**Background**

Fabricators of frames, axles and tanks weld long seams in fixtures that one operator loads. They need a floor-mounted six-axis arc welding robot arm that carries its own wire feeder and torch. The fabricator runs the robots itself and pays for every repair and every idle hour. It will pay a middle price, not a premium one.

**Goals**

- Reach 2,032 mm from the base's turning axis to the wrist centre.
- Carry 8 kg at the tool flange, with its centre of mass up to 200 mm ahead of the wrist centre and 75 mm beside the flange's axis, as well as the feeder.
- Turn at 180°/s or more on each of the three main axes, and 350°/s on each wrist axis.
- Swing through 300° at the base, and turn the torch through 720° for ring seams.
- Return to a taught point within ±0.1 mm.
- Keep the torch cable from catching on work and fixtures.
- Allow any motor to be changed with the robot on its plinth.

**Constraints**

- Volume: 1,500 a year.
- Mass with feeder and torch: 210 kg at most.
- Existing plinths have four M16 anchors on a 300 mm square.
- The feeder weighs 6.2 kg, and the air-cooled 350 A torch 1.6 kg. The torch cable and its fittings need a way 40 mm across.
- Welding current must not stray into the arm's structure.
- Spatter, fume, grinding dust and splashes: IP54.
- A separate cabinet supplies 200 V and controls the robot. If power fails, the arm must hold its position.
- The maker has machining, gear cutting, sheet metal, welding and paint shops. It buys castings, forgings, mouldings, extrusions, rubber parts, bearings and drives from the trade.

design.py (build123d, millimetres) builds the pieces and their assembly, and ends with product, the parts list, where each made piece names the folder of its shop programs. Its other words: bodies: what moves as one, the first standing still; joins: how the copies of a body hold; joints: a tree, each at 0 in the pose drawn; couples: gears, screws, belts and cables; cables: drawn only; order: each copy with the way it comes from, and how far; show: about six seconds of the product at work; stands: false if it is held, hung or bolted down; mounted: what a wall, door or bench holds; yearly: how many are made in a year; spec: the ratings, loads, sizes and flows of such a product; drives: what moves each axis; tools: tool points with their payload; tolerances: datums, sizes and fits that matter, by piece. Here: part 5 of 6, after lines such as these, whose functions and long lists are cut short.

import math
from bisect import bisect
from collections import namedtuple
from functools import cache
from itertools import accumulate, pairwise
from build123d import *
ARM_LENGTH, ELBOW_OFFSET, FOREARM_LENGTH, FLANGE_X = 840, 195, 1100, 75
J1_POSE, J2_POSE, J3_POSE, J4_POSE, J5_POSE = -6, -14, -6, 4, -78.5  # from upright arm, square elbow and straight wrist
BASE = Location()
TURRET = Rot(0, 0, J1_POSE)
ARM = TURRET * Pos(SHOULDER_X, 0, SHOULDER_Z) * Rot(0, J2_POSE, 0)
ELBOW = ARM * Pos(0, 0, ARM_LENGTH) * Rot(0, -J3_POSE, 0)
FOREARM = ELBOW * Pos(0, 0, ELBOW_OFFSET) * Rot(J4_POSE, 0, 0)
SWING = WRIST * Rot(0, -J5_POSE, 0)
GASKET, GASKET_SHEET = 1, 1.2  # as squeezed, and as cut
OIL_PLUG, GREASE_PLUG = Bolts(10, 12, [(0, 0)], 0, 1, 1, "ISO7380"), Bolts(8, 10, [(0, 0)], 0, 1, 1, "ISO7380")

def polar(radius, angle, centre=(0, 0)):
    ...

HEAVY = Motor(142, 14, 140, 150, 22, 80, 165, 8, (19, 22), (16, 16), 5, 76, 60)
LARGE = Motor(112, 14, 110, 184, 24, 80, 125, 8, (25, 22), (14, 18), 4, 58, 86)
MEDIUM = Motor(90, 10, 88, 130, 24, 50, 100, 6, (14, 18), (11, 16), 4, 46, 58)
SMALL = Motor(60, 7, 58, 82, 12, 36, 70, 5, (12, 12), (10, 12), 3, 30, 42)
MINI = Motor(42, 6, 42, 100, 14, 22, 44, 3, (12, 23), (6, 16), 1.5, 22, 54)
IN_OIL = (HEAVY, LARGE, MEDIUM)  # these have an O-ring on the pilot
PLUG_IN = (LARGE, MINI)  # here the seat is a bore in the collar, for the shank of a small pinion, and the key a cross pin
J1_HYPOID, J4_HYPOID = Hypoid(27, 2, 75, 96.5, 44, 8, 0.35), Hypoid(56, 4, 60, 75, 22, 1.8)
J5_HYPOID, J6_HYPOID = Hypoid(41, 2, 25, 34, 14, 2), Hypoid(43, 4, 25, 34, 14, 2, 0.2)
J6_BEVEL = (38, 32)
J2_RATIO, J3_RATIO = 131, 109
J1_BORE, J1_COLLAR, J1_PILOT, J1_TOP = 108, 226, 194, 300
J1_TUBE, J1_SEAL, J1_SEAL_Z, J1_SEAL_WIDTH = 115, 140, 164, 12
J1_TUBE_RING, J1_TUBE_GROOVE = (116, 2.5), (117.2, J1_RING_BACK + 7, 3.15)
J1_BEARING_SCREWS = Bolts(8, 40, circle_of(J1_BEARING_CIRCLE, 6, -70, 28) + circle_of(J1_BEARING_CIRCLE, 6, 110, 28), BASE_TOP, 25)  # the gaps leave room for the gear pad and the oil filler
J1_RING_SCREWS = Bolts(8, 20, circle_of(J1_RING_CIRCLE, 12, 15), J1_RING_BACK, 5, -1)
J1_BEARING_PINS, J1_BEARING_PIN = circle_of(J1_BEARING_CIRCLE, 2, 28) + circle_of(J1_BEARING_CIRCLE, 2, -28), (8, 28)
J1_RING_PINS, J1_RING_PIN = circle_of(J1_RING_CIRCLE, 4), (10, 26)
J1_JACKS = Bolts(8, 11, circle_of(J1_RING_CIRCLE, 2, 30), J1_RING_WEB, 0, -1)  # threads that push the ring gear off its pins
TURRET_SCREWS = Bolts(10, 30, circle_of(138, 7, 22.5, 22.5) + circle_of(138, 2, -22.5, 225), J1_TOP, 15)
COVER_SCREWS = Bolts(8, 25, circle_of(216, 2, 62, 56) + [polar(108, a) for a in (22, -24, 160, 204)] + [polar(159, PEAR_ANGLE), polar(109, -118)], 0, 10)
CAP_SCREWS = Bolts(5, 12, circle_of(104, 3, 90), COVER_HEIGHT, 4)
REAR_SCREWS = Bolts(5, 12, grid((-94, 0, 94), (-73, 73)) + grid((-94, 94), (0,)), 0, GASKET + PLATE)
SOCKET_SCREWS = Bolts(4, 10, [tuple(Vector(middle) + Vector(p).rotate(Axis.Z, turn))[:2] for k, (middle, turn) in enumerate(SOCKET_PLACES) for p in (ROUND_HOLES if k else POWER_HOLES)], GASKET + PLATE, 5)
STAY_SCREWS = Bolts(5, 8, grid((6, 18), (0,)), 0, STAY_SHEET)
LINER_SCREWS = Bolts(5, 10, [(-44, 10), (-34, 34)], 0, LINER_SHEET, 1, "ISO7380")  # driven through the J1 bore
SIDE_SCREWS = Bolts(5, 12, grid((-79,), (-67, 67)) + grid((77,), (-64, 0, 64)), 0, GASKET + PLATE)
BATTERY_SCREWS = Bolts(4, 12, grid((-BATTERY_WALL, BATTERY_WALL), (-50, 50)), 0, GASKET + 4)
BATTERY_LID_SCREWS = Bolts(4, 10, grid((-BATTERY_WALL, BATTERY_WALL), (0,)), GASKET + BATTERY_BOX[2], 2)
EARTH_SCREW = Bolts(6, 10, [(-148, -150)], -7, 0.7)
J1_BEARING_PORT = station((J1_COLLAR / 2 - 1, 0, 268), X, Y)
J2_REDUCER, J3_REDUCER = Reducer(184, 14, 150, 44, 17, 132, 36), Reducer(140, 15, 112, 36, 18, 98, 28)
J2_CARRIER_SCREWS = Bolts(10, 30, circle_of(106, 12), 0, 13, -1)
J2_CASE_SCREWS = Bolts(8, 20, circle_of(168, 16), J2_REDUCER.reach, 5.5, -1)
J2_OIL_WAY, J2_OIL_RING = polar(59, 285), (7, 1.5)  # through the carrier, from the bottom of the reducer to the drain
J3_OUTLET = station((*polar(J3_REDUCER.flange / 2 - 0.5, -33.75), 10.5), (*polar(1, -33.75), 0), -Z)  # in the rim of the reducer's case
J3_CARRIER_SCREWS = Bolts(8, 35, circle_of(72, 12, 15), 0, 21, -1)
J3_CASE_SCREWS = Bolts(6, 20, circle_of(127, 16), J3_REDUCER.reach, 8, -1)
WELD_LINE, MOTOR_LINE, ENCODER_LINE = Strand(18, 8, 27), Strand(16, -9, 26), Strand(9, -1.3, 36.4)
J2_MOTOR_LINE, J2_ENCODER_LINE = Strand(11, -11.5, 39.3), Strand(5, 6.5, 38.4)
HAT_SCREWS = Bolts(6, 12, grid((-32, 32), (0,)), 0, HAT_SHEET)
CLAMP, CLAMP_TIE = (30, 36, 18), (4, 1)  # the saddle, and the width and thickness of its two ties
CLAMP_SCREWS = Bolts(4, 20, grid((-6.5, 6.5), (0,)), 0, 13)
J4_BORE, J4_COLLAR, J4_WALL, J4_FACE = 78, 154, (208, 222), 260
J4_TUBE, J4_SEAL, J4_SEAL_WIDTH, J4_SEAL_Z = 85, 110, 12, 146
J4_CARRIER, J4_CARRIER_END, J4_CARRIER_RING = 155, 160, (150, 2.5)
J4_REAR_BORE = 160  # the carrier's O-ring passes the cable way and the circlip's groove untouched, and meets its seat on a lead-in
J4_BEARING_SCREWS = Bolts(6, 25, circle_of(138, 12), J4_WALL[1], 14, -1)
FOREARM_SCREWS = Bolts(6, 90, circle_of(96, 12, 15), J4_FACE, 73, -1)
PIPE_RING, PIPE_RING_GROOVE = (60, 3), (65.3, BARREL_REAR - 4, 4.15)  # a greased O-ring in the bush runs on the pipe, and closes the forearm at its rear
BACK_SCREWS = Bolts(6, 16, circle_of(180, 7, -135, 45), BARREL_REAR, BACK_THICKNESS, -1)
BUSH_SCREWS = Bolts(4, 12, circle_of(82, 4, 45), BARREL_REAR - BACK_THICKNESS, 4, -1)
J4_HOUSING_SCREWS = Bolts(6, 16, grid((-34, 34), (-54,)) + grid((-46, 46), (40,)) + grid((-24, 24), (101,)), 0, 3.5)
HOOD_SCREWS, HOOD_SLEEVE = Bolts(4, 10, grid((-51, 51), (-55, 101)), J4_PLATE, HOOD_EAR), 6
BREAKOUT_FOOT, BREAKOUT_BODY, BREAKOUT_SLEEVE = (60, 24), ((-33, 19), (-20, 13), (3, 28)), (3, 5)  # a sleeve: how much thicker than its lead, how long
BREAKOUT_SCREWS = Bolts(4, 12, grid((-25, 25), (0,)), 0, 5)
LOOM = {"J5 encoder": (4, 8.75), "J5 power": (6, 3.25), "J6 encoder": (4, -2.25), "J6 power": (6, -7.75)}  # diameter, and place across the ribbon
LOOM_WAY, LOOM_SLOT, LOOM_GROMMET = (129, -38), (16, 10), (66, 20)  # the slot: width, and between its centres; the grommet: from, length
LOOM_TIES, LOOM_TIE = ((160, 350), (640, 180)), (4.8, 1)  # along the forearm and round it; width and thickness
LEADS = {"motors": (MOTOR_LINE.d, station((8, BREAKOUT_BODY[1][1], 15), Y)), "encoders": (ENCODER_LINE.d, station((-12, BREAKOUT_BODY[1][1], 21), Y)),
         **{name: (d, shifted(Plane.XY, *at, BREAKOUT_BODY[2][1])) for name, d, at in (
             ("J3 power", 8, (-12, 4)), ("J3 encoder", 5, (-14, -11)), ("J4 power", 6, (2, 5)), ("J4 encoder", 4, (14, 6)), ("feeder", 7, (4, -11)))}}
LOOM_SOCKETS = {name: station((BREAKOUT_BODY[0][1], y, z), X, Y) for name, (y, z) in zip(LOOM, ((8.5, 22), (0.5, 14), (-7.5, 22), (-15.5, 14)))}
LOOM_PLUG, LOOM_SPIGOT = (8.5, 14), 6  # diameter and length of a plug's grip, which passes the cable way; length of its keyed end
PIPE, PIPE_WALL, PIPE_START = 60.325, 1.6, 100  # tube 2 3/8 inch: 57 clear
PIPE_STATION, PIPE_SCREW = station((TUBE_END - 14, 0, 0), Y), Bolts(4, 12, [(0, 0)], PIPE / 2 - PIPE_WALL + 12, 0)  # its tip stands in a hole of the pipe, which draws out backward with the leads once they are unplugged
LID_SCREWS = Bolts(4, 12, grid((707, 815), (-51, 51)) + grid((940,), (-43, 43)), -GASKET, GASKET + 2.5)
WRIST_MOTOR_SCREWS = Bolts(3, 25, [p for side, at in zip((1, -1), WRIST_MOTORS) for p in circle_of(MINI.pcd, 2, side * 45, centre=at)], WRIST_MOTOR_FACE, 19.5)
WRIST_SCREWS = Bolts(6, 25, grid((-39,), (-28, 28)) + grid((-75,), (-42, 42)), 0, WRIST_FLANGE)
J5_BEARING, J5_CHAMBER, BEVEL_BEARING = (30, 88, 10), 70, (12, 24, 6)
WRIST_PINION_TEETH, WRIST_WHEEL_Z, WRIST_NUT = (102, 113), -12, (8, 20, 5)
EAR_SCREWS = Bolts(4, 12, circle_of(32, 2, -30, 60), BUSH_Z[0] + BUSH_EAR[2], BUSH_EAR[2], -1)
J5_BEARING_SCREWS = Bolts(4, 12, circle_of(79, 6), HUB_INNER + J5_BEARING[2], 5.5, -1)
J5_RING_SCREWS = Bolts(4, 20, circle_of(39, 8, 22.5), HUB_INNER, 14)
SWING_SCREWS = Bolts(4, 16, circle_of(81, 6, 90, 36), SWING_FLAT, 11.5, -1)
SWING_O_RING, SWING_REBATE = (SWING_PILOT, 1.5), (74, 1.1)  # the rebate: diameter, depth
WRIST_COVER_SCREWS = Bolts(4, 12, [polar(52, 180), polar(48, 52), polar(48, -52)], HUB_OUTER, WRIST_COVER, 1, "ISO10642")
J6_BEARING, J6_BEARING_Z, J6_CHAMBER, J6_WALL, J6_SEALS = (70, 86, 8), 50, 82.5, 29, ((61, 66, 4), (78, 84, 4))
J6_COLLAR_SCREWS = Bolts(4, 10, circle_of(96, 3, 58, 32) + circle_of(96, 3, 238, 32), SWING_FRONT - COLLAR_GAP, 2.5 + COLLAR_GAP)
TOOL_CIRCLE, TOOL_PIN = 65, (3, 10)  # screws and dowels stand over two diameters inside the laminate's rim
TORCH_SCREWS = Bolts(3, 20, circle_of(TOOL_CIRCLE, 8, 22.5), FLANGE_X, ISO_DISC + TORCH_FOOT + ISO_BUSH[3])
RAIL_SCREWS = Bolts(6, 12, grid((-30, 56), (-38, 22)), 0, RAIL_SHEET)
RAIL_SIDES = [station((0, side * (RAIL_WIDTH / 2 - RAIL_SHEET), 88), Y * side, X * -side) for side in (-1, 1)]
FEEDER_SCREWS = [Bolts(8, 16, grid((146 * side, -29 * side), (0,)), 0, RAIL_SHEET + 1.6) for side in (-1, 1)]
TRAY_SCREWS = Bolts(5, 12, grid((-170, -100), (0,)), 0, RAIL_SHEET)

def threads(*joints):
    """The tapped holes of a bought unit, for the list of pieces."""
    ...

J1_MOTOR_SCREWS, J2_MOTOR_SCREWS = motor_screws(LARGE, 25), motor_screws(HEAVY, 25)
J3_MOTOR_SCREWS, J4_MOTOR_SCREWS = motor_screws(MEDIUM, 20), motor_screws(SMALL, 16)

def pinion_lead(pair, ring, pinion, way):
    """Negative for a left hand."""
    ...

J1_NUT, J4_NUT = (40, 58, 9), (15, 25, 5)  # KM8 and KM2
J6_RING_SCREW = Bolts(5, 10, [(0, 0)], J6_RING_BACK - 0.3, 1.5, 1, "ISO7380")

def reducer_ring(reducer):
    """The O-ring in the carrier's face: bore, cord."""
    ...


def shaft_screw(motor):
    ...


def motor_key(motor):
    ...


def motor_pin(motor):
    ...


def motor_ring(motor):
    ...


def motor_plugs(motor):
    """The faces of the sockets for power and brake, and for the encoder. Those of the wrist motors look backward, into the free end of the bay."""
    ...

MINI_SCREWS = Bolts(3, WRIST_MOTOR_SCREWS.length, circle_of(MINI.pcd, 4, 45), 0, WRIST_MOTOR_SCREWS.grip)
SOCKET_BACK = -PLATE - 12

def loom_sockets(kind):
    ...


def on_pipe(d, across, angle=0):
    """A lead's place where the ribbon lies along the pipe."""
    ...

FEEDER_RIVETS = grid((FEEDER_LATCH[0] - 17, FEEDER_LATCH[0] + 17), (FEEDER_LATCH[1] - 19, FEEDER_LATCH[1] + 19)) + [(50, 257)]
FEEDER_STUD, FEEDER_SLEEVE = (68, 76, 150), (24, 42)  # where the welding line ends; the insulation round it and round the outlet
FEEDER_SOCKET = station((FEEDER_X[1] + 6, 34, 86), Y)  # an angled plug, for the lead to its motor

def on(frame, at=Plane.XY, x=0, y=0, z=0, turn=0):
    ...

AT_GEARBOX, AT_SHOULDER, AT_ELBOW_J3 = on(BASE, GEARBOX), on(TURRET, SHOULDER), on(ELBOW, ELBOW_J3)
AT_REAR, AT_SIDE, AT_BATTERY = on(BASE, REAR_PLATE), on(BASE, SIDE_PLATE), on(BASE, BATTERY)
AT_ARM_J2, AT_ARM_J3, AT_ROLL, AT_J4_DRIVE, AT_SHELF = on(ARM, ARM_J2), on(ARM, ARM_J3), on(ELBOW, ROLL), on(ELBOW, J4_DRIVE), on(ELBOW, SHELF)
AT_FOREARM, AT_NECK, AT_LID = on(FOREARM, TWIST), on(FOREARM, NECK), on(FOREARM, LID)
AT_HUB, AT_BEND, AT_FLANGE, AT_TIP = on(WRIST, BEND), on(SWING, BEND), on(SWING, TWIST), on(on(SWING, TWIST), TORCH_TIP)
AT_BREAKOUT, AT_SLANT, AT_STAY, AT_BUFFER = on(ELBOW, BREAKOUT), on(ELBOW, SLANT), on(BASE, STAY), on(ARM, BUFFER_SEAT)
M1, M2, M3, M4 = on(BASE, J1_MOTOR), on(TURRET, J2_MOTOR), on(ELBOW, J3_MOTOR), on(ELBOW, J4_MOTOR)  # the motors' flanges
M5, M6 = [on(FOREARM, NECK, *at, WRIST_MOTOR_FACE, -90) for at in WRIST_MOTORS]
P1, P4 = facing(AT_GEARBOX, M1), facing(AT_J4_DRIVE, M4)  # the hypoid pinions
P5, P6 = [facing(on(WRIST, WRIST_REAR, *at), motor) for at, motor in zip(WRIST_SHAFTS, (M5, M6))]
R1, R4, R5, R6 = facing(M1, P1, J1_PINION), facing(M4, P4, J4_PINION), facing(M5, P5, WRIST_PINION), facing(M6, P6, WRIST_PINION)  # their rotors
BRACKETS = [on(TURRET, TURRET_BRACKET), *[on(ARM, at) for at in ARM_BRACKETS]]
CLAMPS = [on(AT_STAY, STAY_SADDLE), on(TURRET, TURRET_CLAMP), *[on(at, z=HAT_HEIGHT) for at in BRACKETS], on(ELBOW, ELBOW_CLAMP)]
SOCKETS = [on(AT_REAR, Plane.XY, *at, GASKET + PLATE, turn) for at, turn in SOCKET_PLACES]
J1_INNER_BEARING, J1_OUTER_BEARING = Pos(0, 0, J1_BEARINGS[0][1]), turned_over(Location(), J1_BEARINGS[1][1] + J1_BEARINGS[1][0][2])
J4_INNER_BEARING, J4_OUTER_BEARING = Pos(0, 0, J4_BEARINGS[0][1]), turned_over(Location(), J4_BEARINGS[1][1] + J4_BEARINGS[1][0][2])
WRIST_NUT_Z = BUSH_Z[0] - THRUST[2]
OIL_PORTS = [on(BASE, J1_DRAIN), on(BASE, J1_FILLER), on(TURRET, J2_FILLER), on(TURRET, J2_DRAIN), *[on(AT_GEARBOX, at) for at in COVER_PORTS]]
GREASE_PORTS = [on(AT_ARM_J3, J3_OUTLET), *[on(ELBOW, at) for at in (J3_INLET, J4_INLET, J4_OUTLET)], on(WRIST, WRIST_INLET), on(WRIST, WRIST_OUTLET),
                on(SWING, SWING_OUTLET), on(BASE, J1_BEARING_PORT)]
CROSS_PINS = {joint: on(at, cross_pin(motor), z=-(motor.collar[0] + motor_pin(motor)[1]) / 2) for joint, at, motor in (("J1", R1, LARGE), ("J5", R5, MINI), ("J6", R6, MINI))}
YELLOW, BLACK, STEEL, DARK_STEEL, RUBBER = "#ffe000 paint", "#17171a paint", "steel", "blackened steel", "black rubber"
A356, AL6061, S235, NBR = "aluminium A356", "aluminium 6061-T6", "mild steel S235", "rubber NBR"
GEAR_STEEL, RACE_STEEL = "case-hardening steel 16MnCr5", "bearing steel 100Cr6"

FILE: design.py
MADE = {
    "Base": ("cast iron", BLACK), "Gear cover": (A356, BLACK), "Gear cover cap": (AL6061, BLACK), "Turret": ("ductile iron", YELLOW), "Lower arm": (A356, YELLOW),
    "Elbow housing": (A356, YELLOW), "J4 housing": (A356, BLACK), "Forearm": (A356, YELLOW), "Forearm cover": (A356, YELLOW), "Wrist body": (A356, BLACK),
    "Swing housing": (A356, BLACK), "J1 centre tube": ("steel C45", STEEL), "J1 motor pinion": (GEAR_STEEL, STEEL), "J1 wheel": (GEAR_STEEL, STEEL),
    "J4 motor pinion": (GEAR_STEEL, STEEL), "J4 wheel": (GEAR_STEEL, STEEL), "Wrist motor pinion": (GEAR_STEEL, STEEL), "Wrist wheel": (GEAR_STEEL, STEEL),
    "Back plate": (AL6061, BLACK), "Pipe bush": ("acetal (POM)", "black plastic"), "J4 seal tube": ("steel C45", STEEL), "Cable pipe": (AL6061, "aluminium"),
    "J5 hub": ("steel C45", DARK_STEEL), "Tool flange": ("steel C45", DARK_STEEL), "J6 collar": (AL6061, BLACK), "Connector plate": (S235, BLACK),
    "Connector gasket": (NBR, RUBBER), "Access plate": (S235, BLACK), "Access gasket": (NBR, RUBBER), "Box gasket": (NBR, RUBBER), "Forearm gasket": ("foam", RUBBER),
    "Wrist cover": ("aluminium 5052-H32", BLACK), "Cable bracket": (S235, BLACK), "Cable stay": (S235, BLACK), "Feeder rail": (S235, BLACK),
    "Rail stop": (S235, BLACK), "Feeder tray": (S235, BLACK), "J4 motor cover": ("PBT-GF30 V0", "#26262a plastic"), "Pinion bush": ("steel C45", STEEL), "Bevel spacer": ("steel C45", STEEL),
    "J4 seal carrier": (AL6061, "aluminium"), "J1 shim": ("steel DC01", STEEL), "J4 shim": ("steel DC01", STEEL), "J5 shim": ("steel DC01", STEEL),
    "Bevel ring shim": ("steel DC01", STEEL), "Insulating disc": ("phenolic laminate", "black plastic"), "Loop liner": ("PP", "white plastic")}

SCREWS = {
    "J1 bearing screw": J1_BEARING_SCREWS, "Gear cover screw": COVER_SCREWS, "Cap screw": CAP_SCREWS, "Oil plug": OIL_PLUG, "Grease plug": GREASE_PLUG, "Earth screw": EARTH_SCREW,
    "Connector plate screw": REAR_SCREWS, "Socket screw": SOCKET_SCREWS, "Cable stay screw": STAY_SCREWS, "Access plate screw": SIDE_SCREWS, "Battery box screw": BATTERY_SCREWS,
    "Battery lid screw": BATTERY_LID_SCREWS, "Pinion bush screw": EAR_SCREWS, "Liner screw": LINER_SCREWS,
    "J1 motor screw": J1_MOTOR_SCREWS, "Pipe screw": PIPE_SCREW, "J1 ring gear screw": J1_RING_SCREWS, "Turret screw": TURRET_SCREWS,
    "J2 carrier screw": J2_CARRIER_SCREWS, "J2 motor screw": J2_MOTOR_SCREWS, "J2 input gear screw": shaft_screw(HEAVY),
    "J2 case screw": J2_CASE_SCREWS, "J3 case screw": J3_CASE_SCREWS, "Bracket screw": HAT_SCREWS, "Clamp screw": CLAMP_SCREWS,
    "J3 carrier screw": J3_CARRIER_SCREWS, "J3 motor screw": J3_MOTOR_SCREWS, "J3 input gear screw": shaft_screw(MEDIUM), "Breakout screw": BREAKOUT_SCREWS,
    "J4 bearing screw": J4_BEARING_SCREWS, "Back plate screw": BACK_SCREWS, "Bush screw": BUSH_SCREWS, "J4 housing screw": J4_HOUSING_SCREWS,
    "Motor cover screw": HOOD_SCREWS, "J4 motor screw": J4_MOTOR_SCREWS, "Forearm screw": FOREARM_SCREWS, "Forearm cover screw": LID_SCREWS,
    "Wrist motor screw": WRIST_MOTOR_SCREWS, "Wrist screw": WRIST_SCREWS, "Wrist cover screw": WRIST_COVER_SCREWS, "J5 bearing screw": J5_BEARING_SCREWS,
    "J5 ring gear screw": J5_RING_SCREWS, "J6 ring gear screw": J6_RING_SCREW, "Swing housing screw": SWING_SCREWS, "J6 collar screw": J6_COLLAR_SCREWS,
    "Torch screw": TORCH_SCREWS, "Rail screw": RAIL_SCREWS, "Tray screw": TRAY_SCREWS, "Feeder screw": FEEDER_SCREWS[0]}
BRIGHT_SCREWS = ("Earth screw", "Grease plug", "Feeder screw", "Tray screw", "Wrist cover screw")
LOCKED_SCREWS = ("J1 bearing screw", "Pipe screw", "Torch screw", "J2 case screw", "Bracket screw", "Rail screw", "Feeder screw", "J4 housing screw", "J6 ring gear screw", "Tray screw", "J6 collar screw",
                 "J2 input gear screw", "J3 input gear screw", "J1 ring gear screw", "J5 ring gear screw", "J3 case screw", "J4 bearing screw", "J5 bearing screw", "Forearm screw",
                 "Swing housing screw", "Clamp screw", "Socket screw", "Cable stay screw", "J4 motor screw", "Pinion bush screw", "Liner screw")  # they turn, have a short grip, or close a through hole
STRONG_SCREWS = ("J2 carrier screw",)  # class 10.9, tightened to 40 kN each; the turret screws have the same size
COUNTS = {name: len(bolts.points) for name, bolts in SCREWS.items()} | {
    "Feeder screw": 5, "Feeder washer": 5, "Motor cover sleeve": 4, "J4 housing dowel": 2, "Wrist dowel": 2, "Cell": 4, "Core plug": 2, "Tray nut": 2, "Feeder rivet": len(FEEDER_RIVETS),
    "J1 ring gear pin": len(J1_RING_PINS), "J1 bearing pin": len(J1_BEARING_PINS), "J6 shim": 3, "Torch dowel": 2, "Insulating bush": len(TORCH_SCREWS.points), "Loom tie": len(LOOM_TIES),
    "Loom plug": len(loom_sockets("power")), "Encoder plug": len(loom_sockets("encoder"))}


def listed(name):
    """A piece's name in the parts list."""
    return name + ", thread lock" * (name in LOCKED_SCREWS) + ", high strength" * (name in STRONG_SCREWS)


def copies(*names):
    """A name with its number is that copy; without, all its copies."""
    found = []
    for name in names:
        piece, _, number = name.rpartition("-")
        piece, numbers = (piece, [number]) if number.isdigit() else (name, range(1, COUNTS.get(name, 1) + 1))
        found += [f"{listed(piece)}-{k}" for k in numbers]
    return found


def bought(name, grams, finish=STEEL, material="steel C45", **more):
    return {"bought": name, "grams": grams, "finish": finish, "material": material, **more}


def thread(male, d, pitch, start, end):
    return [{"male": male, "d": d, "pitch": pitch, "from": [0, 0, start], "to": [0, 0, end]}]


def spring_pin(d, length):
    return bought(f"spring pin ISO 8752 {d}x{length}", round(0.004 * d * d * length, 1), DARK_STEEL, "spring steel")


MOTOR_PARTS = {"case": (0.22, "#222226 paint", A356), "stator": (0.42, "copper", "copper"), "rotor": (0.2, STEEL, "steel C45"),
               "brake": (0.13, DARK_STEEL, "steel C45"), "encoder": (0.03, "#c8202a plastic", "PBT-GF30")}  # share of the mass, finish, material
MOTOR_NAMES = {HEAVY: ("3 kW 12 N m", 20, 12500), LARGE: ("2.7 kW 8 N m", 8, 9100), MEDIUM: ("1 kW 4 N m", 8, 5000),
               SMALL: ("400 W 1.3 N m", 1.3, 1400), MINI: ("200 W 0.64 N m", 0.8, 900)}  # rating, the brake's N m, grams
MOTORS = {"J1": LARGE, "J2": HEAVY, "J3": MEDIUM, "J4": SMALL, "J5": MINI, "J6": MINI}


def motor_pieces(joint, motor):
    rating, brake, grams = MOTOR_NAMES[motor]
    pieces = {f"{joint} motor {part}": bought(f"AC servo motor 200 V {rating} with 24 V brake {brake} N m and absolute encoder", round(grams * share), finish, material)
              for part, (share, finish, material) in MOTOR_PARTS.items()}
    if motor is MINI:
        pieces[f"{joint} motor case"]["threads"] = threads(MINI_SCREWS)
    if motor in PLUG_IN:
        pieces[f"{joint} motor pin"] = spring_pin(*motor_pin(motor))
    else:
        pieces[f"{joint} motor key"] = bought("parallel key DIN 6885 A {0}x{0}x{1}".format(*motor_key(motor)), round(0.007 * motor.key ** 2 * motor_key(motor)[1], 1))
    if motor in (HEAVY, MEDIUM):
        pieces[f"{joint} motor rotor"]["threads"] = threads(shaft_screw(motor))
    if motor in IN_OIL:
        pieces[f"{joint} motor O-ring"] = {"bought": "ORING {}x{}".format(*motor_ring(motor))}
    return pieces


def hypoid(pair):
    """Ring and pinion come as one set from a gear maker; a shim behind each sets the mesh."""
    return f"hypoid reducer gear set {pair.teeth}:{pair.starts}, ring {2 * pair.outer:g}, lapped as a pair"


def lock_thread(male, nut, pitch, z=0, way=1):
    return thread(male, nut[0], pitch, z - way * 0.5 * male, z + way * (nut[2] + 0.5 * male))


def seal(size, grams):
    return bought("radial shaft seal NBR {}x{}x{}".format(*size), grams, RUBBER, NBR)


J2_UNIT, J3_UNIT = f"cycloidal reducer {J2_RATIO}:1, 900 N m, with main bearing and seal", f"cycloidal reducer {J3_RATIO}:1, 343 N m, with main bearing and seal"
# The bearings of J1, J4 and J5 and the two thin seals of J6 are made to order, and have no catalogue size
J1_RACE, J4_RACE = f"crossed roller bearing {J1_BORE}x{J1_COLLAR}, sealed, with mounting holes", f"crossed roller bearing {J4_BORE}x{J4_COLLAR}, sealed, with mounting holes"
J5_RACE, J6_RACE = "crossed roller bearing {}x{}x{}, sealed, with mounting holes".format(*J5_BEARING), "crossed roller bearing {}x{}x{}".format(*J6_BEARING)
BEVEL_UNIT = "spiral bevel reducer gear set {}:{}, lapped as a pair".format(*J6_BEVEL)
FEEDER, TORCH = "four-roll MIG feeder with gear motor 42 V DC 150 W", "air-cooled MIG torch 350 A with solid mount for a hollow wrist"
BATTERY_UNIT = "battery box for four C cells, 6 V, with brass inserts for its lid"
WELD_UNIT = "insulated panel socket for welding current 400 A and gas"
BOUGHT = {
    "J1 seal": seal((J1_TUBE, J1_SEAL, J1_SEAL_WIDTH), 90), "J4 seal": seal((J4_TUBE, J4_SEAL, J4_SEAL_WIDTH), 65),
    "J6 rear seal": seal(J6_SEALS[0], 4), "J6 front seal": seal(J6_SEALS[1], 6),
    "J1 bearing outer ring": bought(J1_RACE, 5400, DARK_STEEL, RACE_STEEL, threads=threads((GREASE_PLUG, J1_BEARING_PORT))),
    "J1 bearing inner ring": bought(J1_RACE, 6000, DARK_STEEL, RACE_STEEL, threads=threads(J1_RING_SCREWS, TURRET_SCREWS)),
    "J4 bearing outer ring": bought(J4_RACE, 1950, "#4a4b50 paint", RACE_STEEL, threads=threads(J4_BEARING_SCREWS)), "J4 bearing inner ring": bought(J4_RACE, 1800, DARK_STEEL, RACE_STEEL),
    "J5 bearing outer ring": bought(J5_RACE, 230, STEEL, RACE_STEEL), "J5 bearing inner ring": bought(J5_RACE, 150, STEEL, RACE_STEEL),
    "J6 bearing outer ring": bought(J6_RACE, 50, STEEL, RACE_STEEL), "J6 bearing inner ring": bought(J6_RACE, 65, STEEL, RACE_STEEL),

    **{f"{place} bearing {ring}": bought(name, grams // 2, STEEL, RACE_STEEL) for ring in ("cup", "cone") for place, name, grams in (
        ("J1 inner", "taper roller bearing 33210 50x90x32", 860), ("J1 outer", "taper roller bearing 31308 40x90x25.25", 720),
        ("J4 inner", "taper roller bearing 30202 15x35x11.75", 54), ("J4 outer", "taper roller bearing 30202 15x35x11.75", 54))},
    **{f"Bevel bearing {ring} ring": bought("angular contact ball bearing 7901 A5 12x24x6", grams, STEEL, RACE_STEEL) for ring, grams in (("inner", 3.5), ("outer", 7.5))},
    **{f"Support bearing {ring} ring": bought("deep groove ball bearing 6900-2Z 10x22x6", grams, STEEL, RACE_STEEL) for ring, grams in (("inner", 3), ("outer", 6.5))},
    **{f"Thrust bearing {ring} ring": bought("thrust needle bearing AXK0821 with two washers, 8x21x4", 3, STEEL, RACE_STEEL) for ring in ("housing", "shaft")},
    "Rear needle bearing": bought("needle bearing HK0810 8x12x10", 3, STEEL, RACE_STEEL), "Front needle bearing": bought("needle bearing HK1412 14x20x12", 10, STEEL, RACE_STEEL),
    "J6 shim": bought("ground shim ring 12x15x0.5, graded in steps of 0.01", 0.2), "Wrist pinion shim": bought("shim ring 8x20x0.5", 1),
    "J1 pinion shim": bought("shim ring DIN 988 50x62x0.5", 4), "J4 pinion shim": bought("shim ring DIN 988 15x21x0.5", 0.7),
    "J1 ring gear": bought(hypoid(J1_HYPOID), 2100, STEEL, GEAR_STEEL, threads=threads(J1_JACKS)), "J4 ring gear": bought(hypoid(J4_HYPOID), 1720, STEEL, GEAR_STEEL),
    "J1 hypoid pinion": bought(hypoid(J1_HYPOID), 1900, STEEL, GEAR_STEEL, threads=lock_thread(True, J1_NUT, 1.5, J1_OUTER_BEARING.position.Z)),
    "J4 hypoid pinion": bought(hypoid(J4_HYPOID), 150, STEEL, GEAR_STEEL, threads=lock_thread(True, J4_NUT, 1, J4_OUTER_BEARING.position.Z)),
    "J1 lock nut": bought("slotted lock nut KM8 M40x1.5, set with thread lock", 85, threads=lock_thread(False, J1_NUT, 1.5)),
    "J4 lock nut": bought("slotted lock nut KM2 M15x1, set with thread lock", 10, threads=lock_thread(False, J4_NUT, 1)),
    "Wrist lock nut": bought("slotted lock nut DIN 1804 M8x1, set with thread lock", 9, threads=lock_thread(False, WRIST_NUT, 1)),
    "J5 ring gear": bought(hypoid(J5_HYPOID), 70, STEEL, GEAR_STEEL), "J6 ring gear": bought(hypoid(J6_HYPOID), 130, STEEL, GEAR_STEEL),
    **{f"{joint} hypoid pinion": bought(hypoid(pair), 120, STEEL, GEAR_STEEL, threads=lock_thread(True, WRIST_NUT, 1, WRIST_NUT_Z, -1)) for joint, pair in (("J5", J5_HYPOID), ("J6", J6_HYPOID))},
    "J6 bevel pinion": bought(BEVEL_UNIT, 235, STEEL, GEAR_STEEL, threads=threads(J6_RING_SCREW)), "J6 bevel ring": bought(BEVEL_UNIT, 235, STEEL, GEAR_STEEL),
    "J2 reducer case": bought(J2_UNIT, 4200, DARK_STEEL), "J2 reducer carrier": bought(J2_UNIT, 5200, threads=threads(J2_CARRIER_SCREWS)), "J2 input gear": bought(J2_UNIT, 110, STEEL, GEAR_STEEL),
    "J3 reducer case": bought(J3_UNIT, 2100, DARK_STEEL, threads=threads((GREASE_PLUG, J3_OUTLET))),
    "J3 reducer carrier": bought(J3_UNIT, 2400, threads=threads(J3_CARRIER_SCREWS)), "J3 input gear": bought(J3_UNIT, 70, STEEL, GEAR_STEEL),
    "J2 reducer O-ring": {"bought": "ORING {}x{}".format(*reducer_ring(J2_REDUCER))}, "J3 reducer O-ring": {"bought": "ORING {}x{}".format(*reducer_ring(J3_REDUCER))},
    "J2 drain O-ring": {"bought": "ORING {}x{}".format(*J2_OIL_RING)}, "J4 carrier O-ring": {"bought": "ORING {}x{}".format(*J4_CARRIER_RING)},
    "J4 circlip": bought("circlip for bores SB 160, 6x2.5", 56, DARK_STEEL, "spring steel", flexible=True), "J1 tube O-ring": {"bought": "ORING {}x{}".format(*J1_TUBE_RING)},
    "J5 hub O-ring": {"bought": "ORING {}x{}".format(*SWING_O_RING)},
    "Pipe O-ring": {"bought": "ORING {}x{}".format(*PIPE_RING)}, "J1 ring gear pin": spring_pin(*J1_RING_PIN), "J1 bearing pin": spring_pin(*J1_BEARING_PIN),
    "J1 wheel key": bought("parallel key DIN 6885 A 14x9x26", 23), "J4 wheel key": bought("parallel key DIN 6885 A 5x5x12", 2), "Wrist wheel key": bought("parallel key DIN 6885 A 2x2x8", 0.2),
    "Gear cover diamond pin": bought("diamond locating pin 6x16", 3), "Turret diamond pin": bought("diamond locating pin 8x24", 8),
    "J4 housing dowel": {"bought": "ISO2338 5x12"}, "Wrist dowel": {"bought": "ISO2338 5x12"}, "Pipe pin": {"bought": "ISO2338 5x12"}, "Torch dowel": {"bought": "ISO2338 {}x{}".format(*TOOL_PIN)},
    "Earth lock washer": bought("serrated lock washer DIN 6798 A 6.4x11x0.7", 0.4, "zinc steel"), "Motor cover sleeve": bought("compression limiter 4.3x6x3.5", 0.4, "brass", "brass C360"),
    "Feeder washer": {"bought": "ISO7089 M8"}, "Clamp nut": {"bought": "ISO4032 M4"}, "Tray nut": {"bought": "ISO4032 M5"},
    "Oil plug washer": bought("sealing washer DIN 7603 A 10x14x1", 0.6, "copper", "copper"), "Grease plug washer": bought("sealing washer DIN 7603 A 8x12x1", 0.5, "copper", "copper"),
    "Insulating bush": bought("flanged insulating bush for M3, 5x6, collar 7.5x2", 0.3, "black plastic", "PPS-GF40"), "J6 ring gear washer": bought("washer ISO 7093 5.3x15x1.2", 1),
    "J4 end cap": bought("sealing end cap NBR 35x5", 6, RUBBER, NBR), "Core plug": bought("flanged sealing cap NBR 34", 6, "#ffe000 plastic", NBR),
    "J2 stop pin": bought("hardened dowel pin ISO 8734 20x55", 134, STEEL, RACE_STEEL), "J2 buffer": bought("polyurethane buffer sleeve 90 Shore A 20x36x17", 14, RUBBER, "TPU"),
    "Cable clamp": bought("cable clamp: saddle 36 with two ties, round three lines", 20, "black plastic", "PA6"),
    "J1 cable clamp": bought("cable clamp: saddle 36 with two ties, round five lines", 20, "black plastic", "PA6"),
    # Each socket has its own gasket under its flange
    "Power socket": bought("modular rectangular socket, size 24B, two levers, 400 V, 16 poles 40 A and 36 poles 16 A, keyed", 380, "#8a8d92 paint", "aluminium A380"),
    "Signal socket": bought("round socket, 37 poles, keyed", 60, "#8a8d92 paint", "aluminium A380"),
    "Welding socket": bought(WELD_UNIT, 30, "black plastic", "PBT-GF30"), "Welding contact": bought(WELD_UNIT, 28, "brass", "brass C360"),
    "Wire inlet": bought("insulating quick coupling for a wire conduit", 28, "black plastic", "PA6"),
    "Harness breakout": bought("moulded breakout of the harness, 400 V 40 A, with screened encoder leads and four keyed sockets", 70, "black plastic", "TPU"),
    "Loom grommet": bought("slit cable grommet 26x16 for four leads", 7, RUBBER, NBR), "Loom tie": bought("cable tie 4.8x280", 1.5, "black plastic", "PA6"),
    "Loom plug": bought("keyed push-in plug, 6 poles, 250 V, moulded onto its lead", 3, "black plastic", "PA6"),
    "Encoder plug": bought("keyed push-in signal plug, 6 poles, screened, moulded onto its lead", 3, "black plastic", "PA6"),
    "J1 motor wrap": bought("self-adhesive anti-chafe tape of woven polyester, 100 x 0.25, for 150 C, two turns", 20, "black plastic", "PET"),
    "Battery box": bought(BATTERY_UNIT, 130, "black plastic", "ABS", threads=threads(BATTERY_LID_SCREWS)), "Battery lid": bought(BATTERY_UNIT, 20, "black plastic", "ABS"),
    "Cell": bought("alkaline C cell 1.5 V", 66),
    "Feeder feed plate": bought(FEEDER, 700, "black plastic", "PA6-GF30"), "Feeder rivet": bought(FEEDER, 0.2, "aluminium", "aluminium 5052-H32"),
    "Feeder frame": bought(FEEDER, 2100, BLACK, A356, threads=threads(*zip(FEEDER_SCREWS, RAIL_SIDES))), "Feeder case": bought(FEEDER, 850, "#b5121f paint", "aluminium 5052-H32"),
    "Feeder motor": bought(FEEDER, 1800, BLACK), "Feeder inlet": bought(FEEDER, 60, "black plastic", "PA6"), "Feeder outlet": bought(FEEDER, 700, "brass", "brass C360"),
    "Feeder latch": bought(FEEDER, 8, "black plastic", "PA6"),
    "Feeder rear hinge": bought(FEEDER, 8, "black plastic", "PA6"), "Feeder front hinge": bought(FEEDER, 8, "black plastic", "PA6"),
    "Torch mount": bought(TORCH, 1100, "#26262a plastic", AL6061), "Torch neck": bought(TORCH, 400, "chrome", "stainless steel 304"),
    "Neck insulator": bought(TORCH, 4, "white plastic", "PTFE"), "Nozzle insulator": bought(TORCH, 4, "white plastic", "PTFE"),
    "Nozzle holder": bought(TORCH, 26, "#d9b400 paint", "brass C360"), "Gas nozzle": bought(TORCH, 70, "#77706a paint", "copper"), "Contact tip": bought(TORCH, 15, "copper", "copper")}

PIECES = {name: {"folder": name.lower().replace(" ", "_"), "material": material, "finish": finish} for name, (material, finish) in MADE.items()}
PIECES |= {listed(name): {"bought": f"{b.standard} M{b.size}x{b.length}", "finish": "zinc steel" if name in BRIGHT_SCREWS else DARK_STEEL} for name, b in SCREWS.items()}
PIECES |= BOUGHT | {name: piece for joint, motor in MOTORS.items() for name, piece in motor_pieces(joint, motor).items()}


def motor_unit(joint):
    return [f"{joint} motor {part}" for part in MOTOR_PARTS]


def motor_fixed(joint):
    return [name for name in motor_unit(joint) if "rotor" not in name]


def clamp(k):
    """From the base, 1, to the elbow, 6."""
    return [f"J1 cable clamp-{k}" if k < 3 else f"Cable clamp-{k - 2}", f"Clamp screw-{2 * k - 1}", f"Clamp screw-{2 * k}"]


def bracket(k):
    return [f"Cable bracket-{k}", f"Bracket screw-{2 * k - 1}", f"Bracket screw-{2 * k}", f"Clamp nut-{2 * k + 1}", f"Clamp nut-{2 * k + 2}", *clamp(k + 2)]


def port_plugs(kind, *numbers):
    return [name for k in numbers for name in (f"{kind} plug washer-{k}", f"{kind} plug-{k}")]


def both_ends(name, k):
    """The two that belong to one wrist pinion."""
    return [f"{name}-{2 * k - 1}", f"{name}-{2 * k}"]


FEEDER_PARTS = ["Feeder frame", "Feeder feed plate", "Feeder case", "Feeder rivet", "Feeder motor", "Feeder inlet", "Feeder outlet", "Feeder latch", "Feeder rear hinge", "Feeder front hinge"]
TORCH_PARTS = ["Torch mount", "Torch neck", "Neck insulator", "Nozzle insulator", "Nozzle holder", "Gas nozzle", "Contact tip"]
PINIONS = {"J1": "J1 motor pinion-1", "J5": "Wrist motor pinion-1", "J6": "Wrist motor pinion-2"}  # bonded into the motor's shaft, so that no pressing goes through its bearings, and pinned
SUPPORTS = {joint: [f"Support bearing {ring} ring-{k}" for ring in ("inner", "outer")] for k, joint in ((1, "J5"), (2, "J6"))}
BODIES = {
    "base": ["Base"],
    "turret": ["Turret", "J1 bearing inner ring", "J1 centre tube", "J1 tube O-ring", "J1 shim", "J1 ring gear", "J1 ring gear pin", "J1 ring gear screw", "Turret diamond pin", "Turret screw", "J2 reducer carrier",
               "J2 reducer O-ring", "J2 drain O-ring", "J2 carrier screw", *motor_fixed("J2"), "J2 motor O-ring", "J2 motor screw", *port_plugs("Oil", 3, 4), *clamp(2), *bracket(1)],
    "lower arm": ["Lower arm", "J2 reducer case", "J2 case screw", "J3 reducer case", "J3 case screw", "J2 stop pin", "J2 buffer", "Core plug", *port_plugs("Grease", 1), *bracket(2), *bracket(3)],
    "elbow": ["Elbow housing", "J3 reducer carrier", "J3 reducer O-ring", "J3 carrier screw", *motor_fixed("J3"), "J3 motor O-ring", "J3 motor screw", "Harness breakout",
              "Breakout screw", "Loom grommet", "Loom plug", "Encoder plug", "J4 bearing outer ring", "J4 bearing screw", "J4 seal carrier", "J4 carrier O-ring", "J4 circlip", "J4 seal", *port_plugs("Grease", 2, 3, 4),
              "Back plate", "Back plate screw", "Pipe bush", "Pipe O-ring", "Bush screw", "J4 housing",
              "J4 housing dowel", "J4 housing screw", "J4 inner bearing cup", "J4 outer bearing cup", "J4 end cap", "J4 motor cover", "Motor cover sleeve", "Motor cover screw", *motor_fixed("J4"),
              "J4 motor screw", *clamp(6), "Feeder rail", "Rail stop", "Rail screw", "Feeder tray", "Tray screw", "Tray nut", "Feeder washer", "Feeder screw", *FEEDER_PARTS],
    "forearm": ["Forearm", "J4 bearing inner ring", "J4 shim", "J4 ring gear", "J4 seal tube", "Forearm screw", "Cable pipe", "Pipe screw", "Pipe pin", "Loom tie", "Forearm gasket", "Forearm cover", "Forearm cover screw",
                *motor_fixed("J5"), *motor_fixed("J6"), "Wrist motor screw", "Wrist body", "Wrist dowel", "Wrist screw", *port_plugs("Grease", 5, 6),
                *[f"{name}-{k}" for name in ("Support bearing outer ring", "Pinion bush", "Rear needle bearing", "Front needle bearing") for k in (1, 2)],
                *[f"{name}-{k}" for name in ("Pinion bush screw", "Thrust bearing housing ring") for k in (1, 2, 3, 4)], "Wrist cover", "Wrist cover screw", "J5 bearing outer ring", "J5 bearing screw"],
    "wrist": ["Swing housing", "J5 bearing inner ring", "J5 hub", "J5 hub O-ring", "J5 shim", "J5 ring gear", "J5 ring gear screw", "Bevel bearing outer ring-1", "Bevel bearing outer ring-2",
              "Swing housing screw", "J6 rear seal", "J6 bearing outer ring", "J6 collar", "J6 front seal", "J6 collar screw", *port_plugs("Grease", 7)],
    "flange": ["Tool flange", "J6 bearing inner ring", "J6 bevel ring", "Bevel ring shim", "Insulating disc", "Insulating bush", "Torch dowel", "Torch screw", *TORCH_PARTS],
    "J4 rotor": ["J4 motor rotor", "J4 motor key", "J4 motor pinion"],
    **{f"{j} rotor": [f"{j} motor rotor", f"{j} motor key", f"{j} input gear", f"{j} input gear screw"] for j in ("J2", "J3")},
    **{f"{j} rotor": [f"{j} motor rotor", f"{j} motor pin", pinion, *SUPPORTS.get(j, [])[:1]] for j, pinion in PINIONS.items()},
    **{f"{j} pinion": [f"{j} {part}" for part in ("hypoid pinion", "wheel key", "wheel", "pinion shim", "inner bearing cone", "outer bearing cone", "lock nut")] for j in ("J1", "J4")},
    **{f"{j} pinion": [f"{j} hypoid pinion", *[f"Wrist {part}-{k}" for part in ("wheel key", "wheel", "pinion shim", "lock nut")], *both_ends("Thrust bearing shaft ring", k)]
       for k, j in ((1, "J5"), (2, "J6"))},
    "J6 bevel": ["J6 bevel pinion", "Bevel spacer", "J6 shim", "J6 ring gear", "J6 ring gear washer", "J6 ring gear screw", "Bevel bearing inner ring-1", "Bevel bearing inner ring-2"]}


def point(place, x=0, y=0, z=0):
    return list((place * Pos(x, y, z)).position)


def along(place, way=1):
    return list(place.z_axis.direction * way)


def hinge(name, fixed, moves, place, way=1, travel=None, pose=0):
    return {"name": name, "type": "hinge", "on": fixed, "moves": moves, "at": point(place), "axis": along(place, way), **({"range": [end - pose for end in travel]} if travel else {})}


def mesh(follows, drive, ratio, *between, unit=False):
    return {"follows": follows, "drive": drive, "ratio": ratio, "between": copies(*between), **({"unit": True} if unit else {})}


def put(place, way, travel, *names):
    """One step for each name: from the side way of a place."""
    return [{"put": [name] if name[0] == "@" else copies(name), "from": along(place, way), "travel": travel} for name in names]


def unit(place, way, travel, *names):
    """One step for all the parts of a bought unit."""
    return [{"put": copies(*names), "from": along(place, way), "travel": travel}]


def group(name, first, *steps):
    return [{"group": name, "steps": [{"put": copies(*first)}, *[step for some in steps for step in some]]}]


def sideways(place, names, rise, ways):
    """Screws that come in from the side, over their holes."""
    return [{"put": [copy], "path": [along(place, rise), list(Vector(point(place, *way)) - place.position)]} for copy, way in zip(copies(*names), ways)]


def keyed(place, key):
    return put(place * Rot(0, 90, 0), 1, 15, key)


def clamped(k):
    return put(CLAMPS[k - 1], 1, 20, clamp(k)[0]) + unit(CLAMPS[k - 1], 1, 45, *clamp(k)[1:])


def bracketed(k):
    at, names = BRACKETS[k - 1], bracket(k)
    return group(f"bracket {k}", names[:1], clamped(k + 2), unit(at, -1, 20, *names[3:5])) + put(at, 1, 20, f"@bracket {k}") + unit(at, 1, 20, *names[1:3])


def plugged(kind, *numbers):
    return [step for k in numbers for step in put((OIL_PORTS if kind == "Oil" else GREASE_PORTS)[k - 1], 1, 45 if kind == "Oil" else 14, *port_plugs(kind, k))]


def geared_motor(joint, place):
    return group(f"{joint} motor", motor_unit(joint), keyed(place, f"{joint} motor key"), put(place, 1, 80, f"{joint} input gear", f"{joint} input gear screw", f"{joint} motor O-ring"))


def pinion_shaft(joint, place):
    return group(f"{joint} shaft", [f"{joint} hypoid pinion"], keyed(place, f"{joint} wheel key"), put(place, 1, 110, f"{joint} wheel", f"{joint} pinion shim"),
                 unit(place, 1, 110, f"{joint} inner bearing cone", f"{joint} inner bearing cup"))


def bevel_bearing(k, way):
    return unit(AT_BEND, way, 35, f"Bevel bearing inner ring-{k}", f"Bevel bearing outer ring-{k}")


def wrist_shaft(k, joint, place, lead=None):
    """The front needle bearing, the pinion, its bush between two thrust bearings, the nut and the wheel. With a lead, the pinion is screwed into its ring gear."""
    rear, front = [unit(place, -1, 45, *rings) for rings in zip(both_ends("Thrust bearing shaft ring", k), both_ends("Thrust bearing housing ring", k))]
    pinion = put(place, -1, 120, f"{joint} hypoid pinion")[0] | ({"lead": lead, "at": point(place)} if lead else {})
    return (put(place, -1, 100, f"Front needle bearing-{k}") + [pinion] + put(place, -1, 45, f"Wrist pinion shim-{k}") + front
            + group(f"{joint} bush", [f"Pinion bush-{k}"], put(place, 1, 20, f"Rear needle bearing-{k}")) + put(place, -1, 45, f"@{joint} bush")
            + unit(place, -1, 30, *both_ends("Pinion bush screw", k)) + rear + put(place, -1, 20, f"Wrist lock nut-{k}") + keyed(place, f"Wrist wheel key-{k}") + put(place, -1, 20, f"Wrist wheel-{k}"))


def pinned_motor(joint, place, *steps):
    return group(f"{joint} motor", motor_unit(joint), put(place, 1, 25, PINIONS[joint]), put(CROSS_PINS[joint], 1, 28, f"{joint} motor pin"), *steps)


def wrist_motor(joint, place):
    across = Vector(along(AT_LID)) * 70
    back = Vector(along(place, -1)) * 36
    return pinned_motor(joint, place, unit(place, 1, 25, *SUPPORTS[joint])) + [{"put": [f"@{joint} motor"], "path": [list(back), list(across)]}]


J5_LEAD = pinion_lead(J5_HYPOID, AT_BEND, P5, 1)
ORDER = [
    {"put": ["Base-1"]}, {"put": ["Loop liner-1"], "path": [[0, -32, 48], [-220, 0, 0]]}, *put(BASE, 1, 20, "Liner screw"), *put(BASE, 1, 100, "J1 seal"),
    *pinned_motor("J1", M1, put(M1, 1, 45, "J1 motor O-ring"), [{"put": copies("J1 motor wrap"), "in_place": "wound"}]),
    *put(M1, -1, 300, "@J1 motor", "J1 motor screw"), *pinion_shaft("J1", P1),
    *group("J1 gearbox", ["Gear cover"], put(P1, -1, 80, "@J1 shaft"), unit(P1, 1, 40, "J1 outer bearing cone", "J1 outer bearing cup"), put(P1, 1, 30, "J1 lock nut")),
    *put(P1, 1, 100, "Gear cover diamond pin", "@J1 gearbox", "Gear cover screw", "Gear cover cap", "Cap screw", "Earth lock washer", "Earth screw"), *plugged("Oil", 1, 2, 5, 6),
    *group("J1 tube", ["J1 centre tube"], put(BASE, 1, 15, "J1 tube O-ring")),
    # Dowels go into the J1 bearing, the tool flange and the insulating disc while these lie bare on the anvil; the later nests have a hole for them.
    *group("J1 bearing", ["J1 bearing outer ring", "J1 bearing inner ring"], put(BASE, 1, 40, "Turret diamond pin"),
           put(BASE, -1, 100, "@J1 tube", "J1 shim", "J1 ring gear", "J1 ring gear screw", "J1 ring gear pin")),
    *put(BASE, 1, 110, "@J1 bearing", "J1 bearing screw", "J1 bearing pin"), *plugged("Grease", 8),
    # The harness is finished and tested on its plate. It goes into the base and up through J1 with its breakout first, and later through the elbow's slot.
    *group("connector plate", ["Connector plate"], put(AT_REAR, 1, 50, "Power socket", "Signal socket", "Wire inlet"), unit(AT_REAR, 1, 50, "Welding socket", "Welding contact"),
           put(AT_REAR, 1, 20, "Socket screw"), put(AT_STAY, 1, 20, "Cable stay", "Cable stay screw"), clamped(1), unit(CLAMPS[0], -1, 10, "Clamp nut-1", "Clamp nut-2")),
    *put(AT_REAR, 1, 120, "Connector gasket"), {"put": ["@connector plate"], "path": [[-15, 5, 0], [-100, 50, 0]]}, *put(AT_REAR, 1, 120, "Connector plate screw"),
    *put(AT_SIDE, 1, 50, "Access gasket", "Access plate", "Access plate screw", "Box gasket", "Battery box", "Battery box screw", "Cell", "Battery lid", "Battery lid screw"),
    *group("turret", ["Turret"], plugged("Oil", 3, 4)), *put(BASE, 1, 40, "@turret", "Turret screw"), *bracketed(1), *clamped(2),
    *group("lower arm", ["Lower arm"], unit(AT_ARM_J2, -1, 60, "J2 reducer case", "J2 reducer carrier"), put(AT_ARM_J2, -1, 30, "J2 case screw", "J2 reducer O-ring", "J2 drain O-ring"),
           put(AT_ARM_J2, -1, 45, "J2 stop pin", "J2 buffer", "Core plug"),
           unit(AT_ARM_J3, -1, 60, "J3 reducer case", "J3 reducer carrier"), put(AT_ARM_J3, -1, 30, "J3 case screw", "J3 reducer O-ring"), plugged("Grease", 1), bracketed(2), bracketed(3)),
    *put(AT_SHOULDER, 1, 60, "@lower arm"), *put(M2, -1, 40, "J2 carrier screw"), *geared_motor("J2", M2), *put(M2, -1, 200, "@J2 motor", "J2 motor screw"),
    *put(M3, -1, 50, "Elbow housing", "J3 carrier screw"), {"put": ["Harness breakout-1"], "path": [along(AT_BREAKOUT, 3), list(AT_SLANT.x_axis.direction * 26), along(AT_SLANT, 90)]},
    *put(M3, -1, 110, "Breakout screw"),
    *geared_motor("J3", M3), *put(M3, -1, 160, "@J3 motor", "J3 motor screw"),
    *unit(AT_ROLL, 1, 40, "J4 bearing outer ring", "J4 bearing inner ring"), *put(AT_ROLL, -1, 130, "J4 bearing screw", "J4 shim", "J4 ring gear", "J4 seal tube"),
    *plugged("Grease", 2, 3, 4), *put(AT_ROLL, 1, 30, "Forearm"), *put(AT_ROLL, -1, 180, "Forearm screw"),
    *pinion_shaft("J4", P4), *group("J4 motor", motor_unit("J4"), keyed(R4, "J4 motor key"), put(M4, 1, 20, "J4 motor pinion")),
    *group("J4 gearbox", ["J4 housing"], put(P4, -1, 60, "@J4 shaft"), unit(P4, 1, 40, "J4 outer bearing cone", "J4 outer bearing cup"),
           put(P4, 1, 40, "J4 lock nut", "J4 end cap", "@J4 motor", "J4 motor screw")),
    *put(P4, 1, 120, "J4 housing dowel", "@J4 gearbox", "J4 housing screw", "J4 motor cover", "Motor cover sleeve", "Motor cover screw"), *clamped(6),
    *group("J4 seal", ["J4 seal carrier"], put(AT_ROLL, -1, 20, "J4 seal", "J4 carrier O-ring")),
    *put(AT_ROLL, -1, 180, "@J4 seal", "J4 circlip"), *put(on(FOREARM, PIPE_STATION), 1, 35, "Pipe pin"),
    # The four leads, loose at both ends, are tied to the pipe on the bench. With the pipe home, their tails go down the cable way, the slit grommet round them, and the plugs into the breakout.
    *group("pipe", ["Cable pipe"], [{"put": [tie], "in_place": "tied"} for tie in copies("Loom tie")]),
    *put(AT_ROLL, -1, 820, "@pipe"), *put(on(FOREARM, PIPE_STATION), 1, 35, "Pipe screw"), *put(ELBOW, -1, 38, "Loom grommet"),
    *put(on(AT_BREAKOUT, LOOM_SOCKETS["J5 power"]), 1, 12, "Loom plug", "Encoder plug"), *group("pipe bush", ["Pipe bush"], put(AT_ROLL, -1, 15, "Pipe O-ring")),
    *put(AT_ROLL, -1, 180, "Back plate", "Back plate screw", "@pipe bush", "Bush screw"),
    *wrist_motor("J5", R5), *wrist_motor("J6", R6), *put(AT_NECK, 1, 50, "Wrist motor screw", "Wrist dowel"), *put(AT_LID, 1, 20, "Forearm gasket", "Forearm cover", "Forearm cover screw"),
    *group("J5 hub", ["J5 hub"], bevel_bearing(1, -1), put(AT_BEND, 1, 30, "Bevel spacer", "J6 shim-2"), bevel_bearing(2, 1)),
    *group("wrist", ["Wrist body"], unit(AT_HUB, -1, 30, "J5 bearing outer ring", "J5 bearing inner ring"), put(AT_HUB, -1, 40, "J5 bearing screw", "@J5 hub"),
           put(AT_HUB, 1, 45, "J5 shim", "J5 ring gear", "J5 ring gear screw"), wrist_shaft(1, "J5", P5, J5_LEAD), wrist_shaft(2, "J6", P6), plugged("Grease", 5, 6)),
    *put(AT_NECK, 1, 26, "@wrist"), *put(AT_NECK, 1, 27, "Wrist screw-1", "Wrist screw-2"),
    *sideways(AT_NECK, ["Wrist screw-3", "Wrist screw-4"], 27, [(0, math.copysign(40, y)) for _, y in WRIST_SCREWS.points[2:]]),
    *group("bevel pinion", ["J6 bevel pinion"], put(AT_BEND, 1, 45, "J6 shim-1")), *put(AT_BEND, -1, 45, "@bevel pinion"),
    *put(AT_HUB, 1, 30, "J6 shim-3", "J6 ring gear", "J6 ring gear washer", "J6 ring gear screw", "Wrist cover", "Wrist cover screw"),
    *group("tool flange", ["Tool flange"], put(AT_FLANGE, 1, 20, "Torch dowel-1"), unit(AT_FLANGE, -1, 45, "J6 bearing inner ring", "J6 bearing outer ring"),
           put(AT_FLANGE, -1, 40, "Bevel ring shim", "J6 bevel ring")),
    *group("swing", ["Swing housing"], put(AT_FLANGE, 1, 50, "J6 rear seal", "@tool flange", "J6 collar", "J6 front seal", "J6 collar screw"), plugged("Grease", 7)),
    *put(AT_BEND, -1, 25, "J5 hub O-ring", "@swing", "Swing housing screw"),
    *group("disc", ["Insulating disc"], put(AT_FLANGE, 1, 20, "Torch dowel-2")), *put(AT_FLANGE, 1, 20, "@disc"), *unit(AT_FLANGE, 1, 20, *TORCH_PARTS),
    *sideways(AT_FLANGE, ["Insulating bush"], 8, TORCH_SCREWS.points), *sideways(AT_FLANGE, ["Torch screw"], 26, TORCH_SCREWS.points),
    *put(AT_SHELF, 1, 20, "Feeder rail", "Rail screw"), *put(AT_SHELF, -1, 15, "Feeder tray"), *put(AT_SHELF, 1, 20, "Tray screw"), *put(AT_SHELF, -1, 15, "Tray nut"), *unit(AT_SHELF, 1, 60, *FEEDER_PARTS),
    {"put": ["Rail stop-1"], "path": [along(AT_SHELF, 18), along(AT_ELBOW_J3, 15)]},
    *[step for way, pair in ((1, (1, 2, 5)), (-1, (3, 4))) for name in ("washer", "screw") for step in unit(AT_ELBOW_J3, way, 20, *[f"Feeder {name}-{k}" for k in pair])]]

LINKS = {"base": BASE, "turret": TURRET, "lower arm": ARM, "elbow": ELBOW, "forearm": FOREARM, "wrist": SWING, "flange": SWING}


def run(link, *points, at=None):
    """Points of a cable on a link: on that link's axes, or on those of a place."""
    return [[link, point(at or LINKS[link], *p)] for p in points]


def abreast(link, across, *points):
    """Places of the harness on a link; across is the way in which its lines lie side by side."""
    return [(link, LINKS[link], p, across) for p in points]


def through_clamp(link, k):
    return [(link, CLAMPS[k - 1], (x, 0, WELD_LINE.height), None) for x in (-CLAMP[0] / 2, CLAMP[0] / 2)]


def strand(line, route):
    """One line's own points along a route of the harness."""
    middles, points = [Vector(point(at, *p)) for _, at, p, _ in route], []
    for k, (link, at, p, across) in enumerate(route):
        if across:
            heading = sum(((b - a).normalized() for a, b in pairwise(middles[max(k - 1, 0):k + 2])), Vector())
            side = Vector(point(at, *across)) - at.position
            at, p = Plane(middles[k], x_dir=heading, z_dir=heading.cross(side)).location, (0, 0, 0)
        points += run(link, (p[0], line.across, p[2] + line.height - WELD_LINE.height), at=at)
    return points


def into_plug(link, place, motor, which, lead=22):
    """which: 0 for power and brake, 1 for the encoder."""
    return run(link, (0, 0, lead), (0, 0, 0), at=on(place, motor_plugs(motor)[which]))


def from_socket(k, x=0, y=0):
    return run("base", (x, y, SOCKET_BACK), at=SOCKETS[k])


def from_breakout(name, lead=8):
    return run("elbow", (0, 0, BREAKOUT_SLEEVE[1]), (0, 0, BREAKOUT_SLEEVE[1] + lead), at=on(AT_BREAKOUT, LEADS[name][1]))


def cable(d, *runs, finish=RUBBER):
    return {"d": d, "finish": finish, "through": [p for some in runs for p in some]}

def wrist_cable(name, place, which, approach):
    """From its plug in the breakout up the cable way, along the rear bore, round the rolling bend and back over the pipe, then along it to a motor.
    Through the 380 degrees of J4 the bend rolls 115 degrees round the bore, and the leads wind 265 degrees onto the pipe."""
    (d, across), (x, y), (start, length), ((first, angle), (last, final)) = LOOM[name], LOOM_WAY, LOOM_GROMMET, LOOM_TIES
    x, outer, inner, bend, leave = x + across, (J4_REAR_BORE - d) / 2 - 0.2, (PIPE + d) / 2 + 0.2, 160, angle - 45
    sweep, centre = first - 5 - x, (0, ELBOW_OFFSET)
    rolling = [polar((outer - inner) / 2, bend - a, polar((outer + inner) / 2, bend, centre)) for a in range(30, 180, 30)]
    turning = [(x + sweep * (1 - math.cos(math.radians(a))), *polar(inner, leave + math.degrees(sweep * math.sin(math.radians(a)) / (PIPE / 2 + 3)))) for a in (22, 45, 68)]
    along_pipe = [(at, *on_pipe(d, across, angle)) for at in (first, first + 15, 230, 290)]
    along_pipe += [(290 + k * (last - 290) / 8, *on_pipe(d, across, angle + (final - angle) * (1 - math.cos(k * math.pi / 8)) / 2)) for k in range(1, 9)]
    return cable(d, run("elbow", (0, 0, LOOM_PLUG[1]), at=on(AT_BREAKOUT, LOOM_SOCKETS[name])), run("elbow", (x + 1, y, start - 12), (x, y, start), (x, y, start + length), (x, y, 110), (x, y - 3, 126),
                                             *[(x, *polar(outer, a, centre)) for a in range(bend + 65, bend - 1, -13)], *[(x, *p) for p in rolling]),
                 run("forearm", *[(x, *polar(inner, a)) for a in range(bend - J4_POSE, leave, 24)], *turning, *along_pipe, (last + 30, *on_pipe(d, across, final)), (735, *polar(43, approach))), into_plug("forearm", place, MINI, which))


# Between its clamps the harness lies in one free turn in the liner, then rises through J1: 0.95 m, so 170 degrees twist it 180 degrees a metre.
# The turn stands about 6 mm off iron and motor at its nearest, and bends at 3.5 diameters at its tightest, so it has room to open and to tighten
J1_LOOP = [((-23, -77, 78), (-0.8, 0, -1.1)), ((9, -29, 46), (-0.4, -0.2, -0.9)), ((8, 52, 44), (-0.2, -0.1, -0.9)), ((-43, 95, 47), (0.1, -0.3, -1)), ((-107, 80, 45), (0.2, -0.2, -0.9)),
           ((-132, 22, 43), (0.3, -0.1, -0.9)), ((-95, -39, 53), (0.4, 0, -1)), ((-37, -42, 86), (1, -0.1, -0.7)), ((-12, 0, 147), (1, 0.2, -0.2)), ((-18, 4, 211), (0.8, 0.3, 0.1))]
THROUGH_J1 = [*through_clamp("base", 1), *[("base", BASE, *place) for place in J1_LOOP], *abreast("turret", (0.9, 0.4, -0.3), (4, 2, 272)),
              *abreast("turret", (1, 0.2, 0.2), (30, -11, 336)), *abreast("turret", (0.6, 0.2, 0.8), (4, -32, 394)), *through_clamp("turret", 2)]
UP_THE_ARM = [*abreast("turret", (0, 0, 1), (-111, -35, 420), (-140, -55, 404), (-144, -97, 369), (-96, -130, 341)), *through_clamp("turret", 3), *abreast("turret", (-1, 1, 1), (71, -176, 340)),
              *abreast("lower arm", (0, 1, 0), (0, -223, -48), (-24, -218, 25), (-90, -188, 83), (-152, -129, 143)), *through_clamp("lower arm", 4),
              *abreast("lower arm", (0, 1, 0), (-194, -108, 387), (-187, -108, 599)), *through_clamp("lower arm", 5), *abreast("lower arm", (0, 1, 0), (-142, -122, 784)),
              *abreast("lower arm", (0, 1, 1), (-80, -158, 824)), *abreast("lower arm", (0, 0, 1), (18, -176, 832)), *abreast("elbow", (0, 0, 1), (117, -152, 7), (196, -124, 44), (250, -92, 70)),
              *through_clamp("elbow", 6)]

# Supply rails, all from the controller's cabinet, which is left out with its breaker and fuses; 200 V three-phase, 2 kVA.
#   Motors: six amplifiers, 200 V, through the power socket. Peak 80 A to J2 on two 40 A poles a phase, 40 A to J1 and J3 and 20 A to J4 on one; 10 A to J5 and J6 on 16 A poles.
#   The cores are 4 mm2 to J2, 2.5 to J1 and J3, 1 to J4, 0.75 to J5 and J6; the amplifiers allow the peaks for a second.
#   Brakes: 24 V 4 A from the amplifiers' brake output, a pair in each motor's power cable; they close without power.
#   Encoders: 5 V 2 A and a serial line each, through the signal socket and screened lines of their own; the 6 V battery keeps their count.
#   Feeder: 42 V 4 A through the power socket. Welding current, 350 A, and gas go unbroken from the insulated welding socket to the feeder's insulated outlet.
#   The stop buttons on the cabinet and its pendant, and the gate of the fence round the robot, open the amplifiers' contactors. The earth screw takes the earth lead.
CABLES = [
    cable(MOTOR_LINE.d, from_socket(0, 46, -8), strand(MOTOR_LINE, THROUGH_J1 + UP_THE_ARM),  # J3 to J6, and the feeder
          run("elbow", (250, -5, 50), (228, -10, 23), (206, -30, 8), (160, -34, -15)), from_breakout("motors")[:1]),
    cable(ENCODER_LINE.d, from_socket(1, 5, -5), run("base", (-126, -34, 106)), strand(ENCODER_LINE, THROUGH_J1 + UP_THE_ARM),  # their encoders
          run("elbow", (268, 2, 58), (233, 7, 32), (202, -15, 4), (160, -20, -24), (130, -25, -37)), from_breakout("encoders")[::-1]),
    cable(WELD_LINE.d, from_socket(2), strand(WELD_LINE, THROUGH_J1 + UP_THE_ARM),
          run("elbow", (259, 14, 74), (227, 47, 46), (170, 55, 29), (120, 72, 31), (84, 79, 58), (70, 76, 100), (*FEEDER_STUD[:2], FEEDER_STUD[2] - 20), FEEDER_STUD)),
    cable(10, from_socket(0, -44), run("base", (-110, 58, 146), (-50, 68, 112)), into_plug("base", M1, LARGE, 0, 12)),
    cable(5, from_socket(1, -5, 5), run("base", (-125, 24, 82), (-70, 72, 84), (-24, 94, 98)), into_plug("base", M1, LARGE, 1, 12)),
    cable(4, run("base", (0, 0, GASKET + 6), (0, 0, -16), at=AT_BATTERY), run("base", (-96, 92, 96), (-126, 40, 100)), from_socket(1, 4, 5)),
    cable(J2_MOTOR_LINE.d, from_socket(0, 28, -8), run("base", (-130, -36, 131)), strand(J2_MOTOR_LINE, THROUGH_J1),
          run("turret", (-99, 2, 407), (-104, 36, 396), (-66, 62, 370), (-28, 63, 362)), into_plug("turret", M2, HEAVY, 0)),
    cable(J2_ENCODER_LINE.d, from_socket(1, -4, -6), run("base", (-130, -22, 92)), strand(J2_ENCODER_LINE, THROUGH_J1),
          run("turret", (-107, -3, 424), (-93, 46, 406), (-40, 92, 384)), into_plug("turret", M2, HEAVY, 1)),
    cable(8, from_breakout("J3 power"), run("elbow", (104, 30, -12), (96, 66, -4)), into_plug("elbow", M3, MEDIUM, 0, 10)),
    cable(5, from_breakout("J3 encoder"), run("elbow", (82, 36, -12), (80, 98, -6)), into_plug("elbow", M3, MEDIUM, 1, 10)),
    *[cable(d, from_breakout(("J4 power", "J4 encoder")[which]), run("elbow", (110 + 1.5 * y, 36, 8), (96 + 1.5 * y, 90, 14), (87 + y, 107 + y / 2, 64), (86 + y, 106, 104)),
            run("elbow", (-72, 25 + y, 16), (-48, 22 + y, 16), (-28, 6 + 1.5 * y, 48), (-13, 8 + 3 * y, 76 + 2 * y), at=AT_J4_DRIVE), into_plug("elbow", M4, SMALL, which)[1:]) for which, d, y in ((0, 6, -4), (1, 4, 4))],
    wrist_cable("J5 encoder", M5, 1, 160), wrist_cable("J5 power", M5, 0, 174), wrist_cable("J6 encoder", M6, 1, 187), wrist_cable("J6 power", M6, 0, 200),
    cable(7, from_breakout("feeder"), run("elbow", (98, 24, 15), (112, 63, 40), (107, 67, 70)), run("elbow", (0, 0, 6), (0, 0, 0), at=on(ELBOW, FEEDER_SOCKET))),  # to the feeder's motor
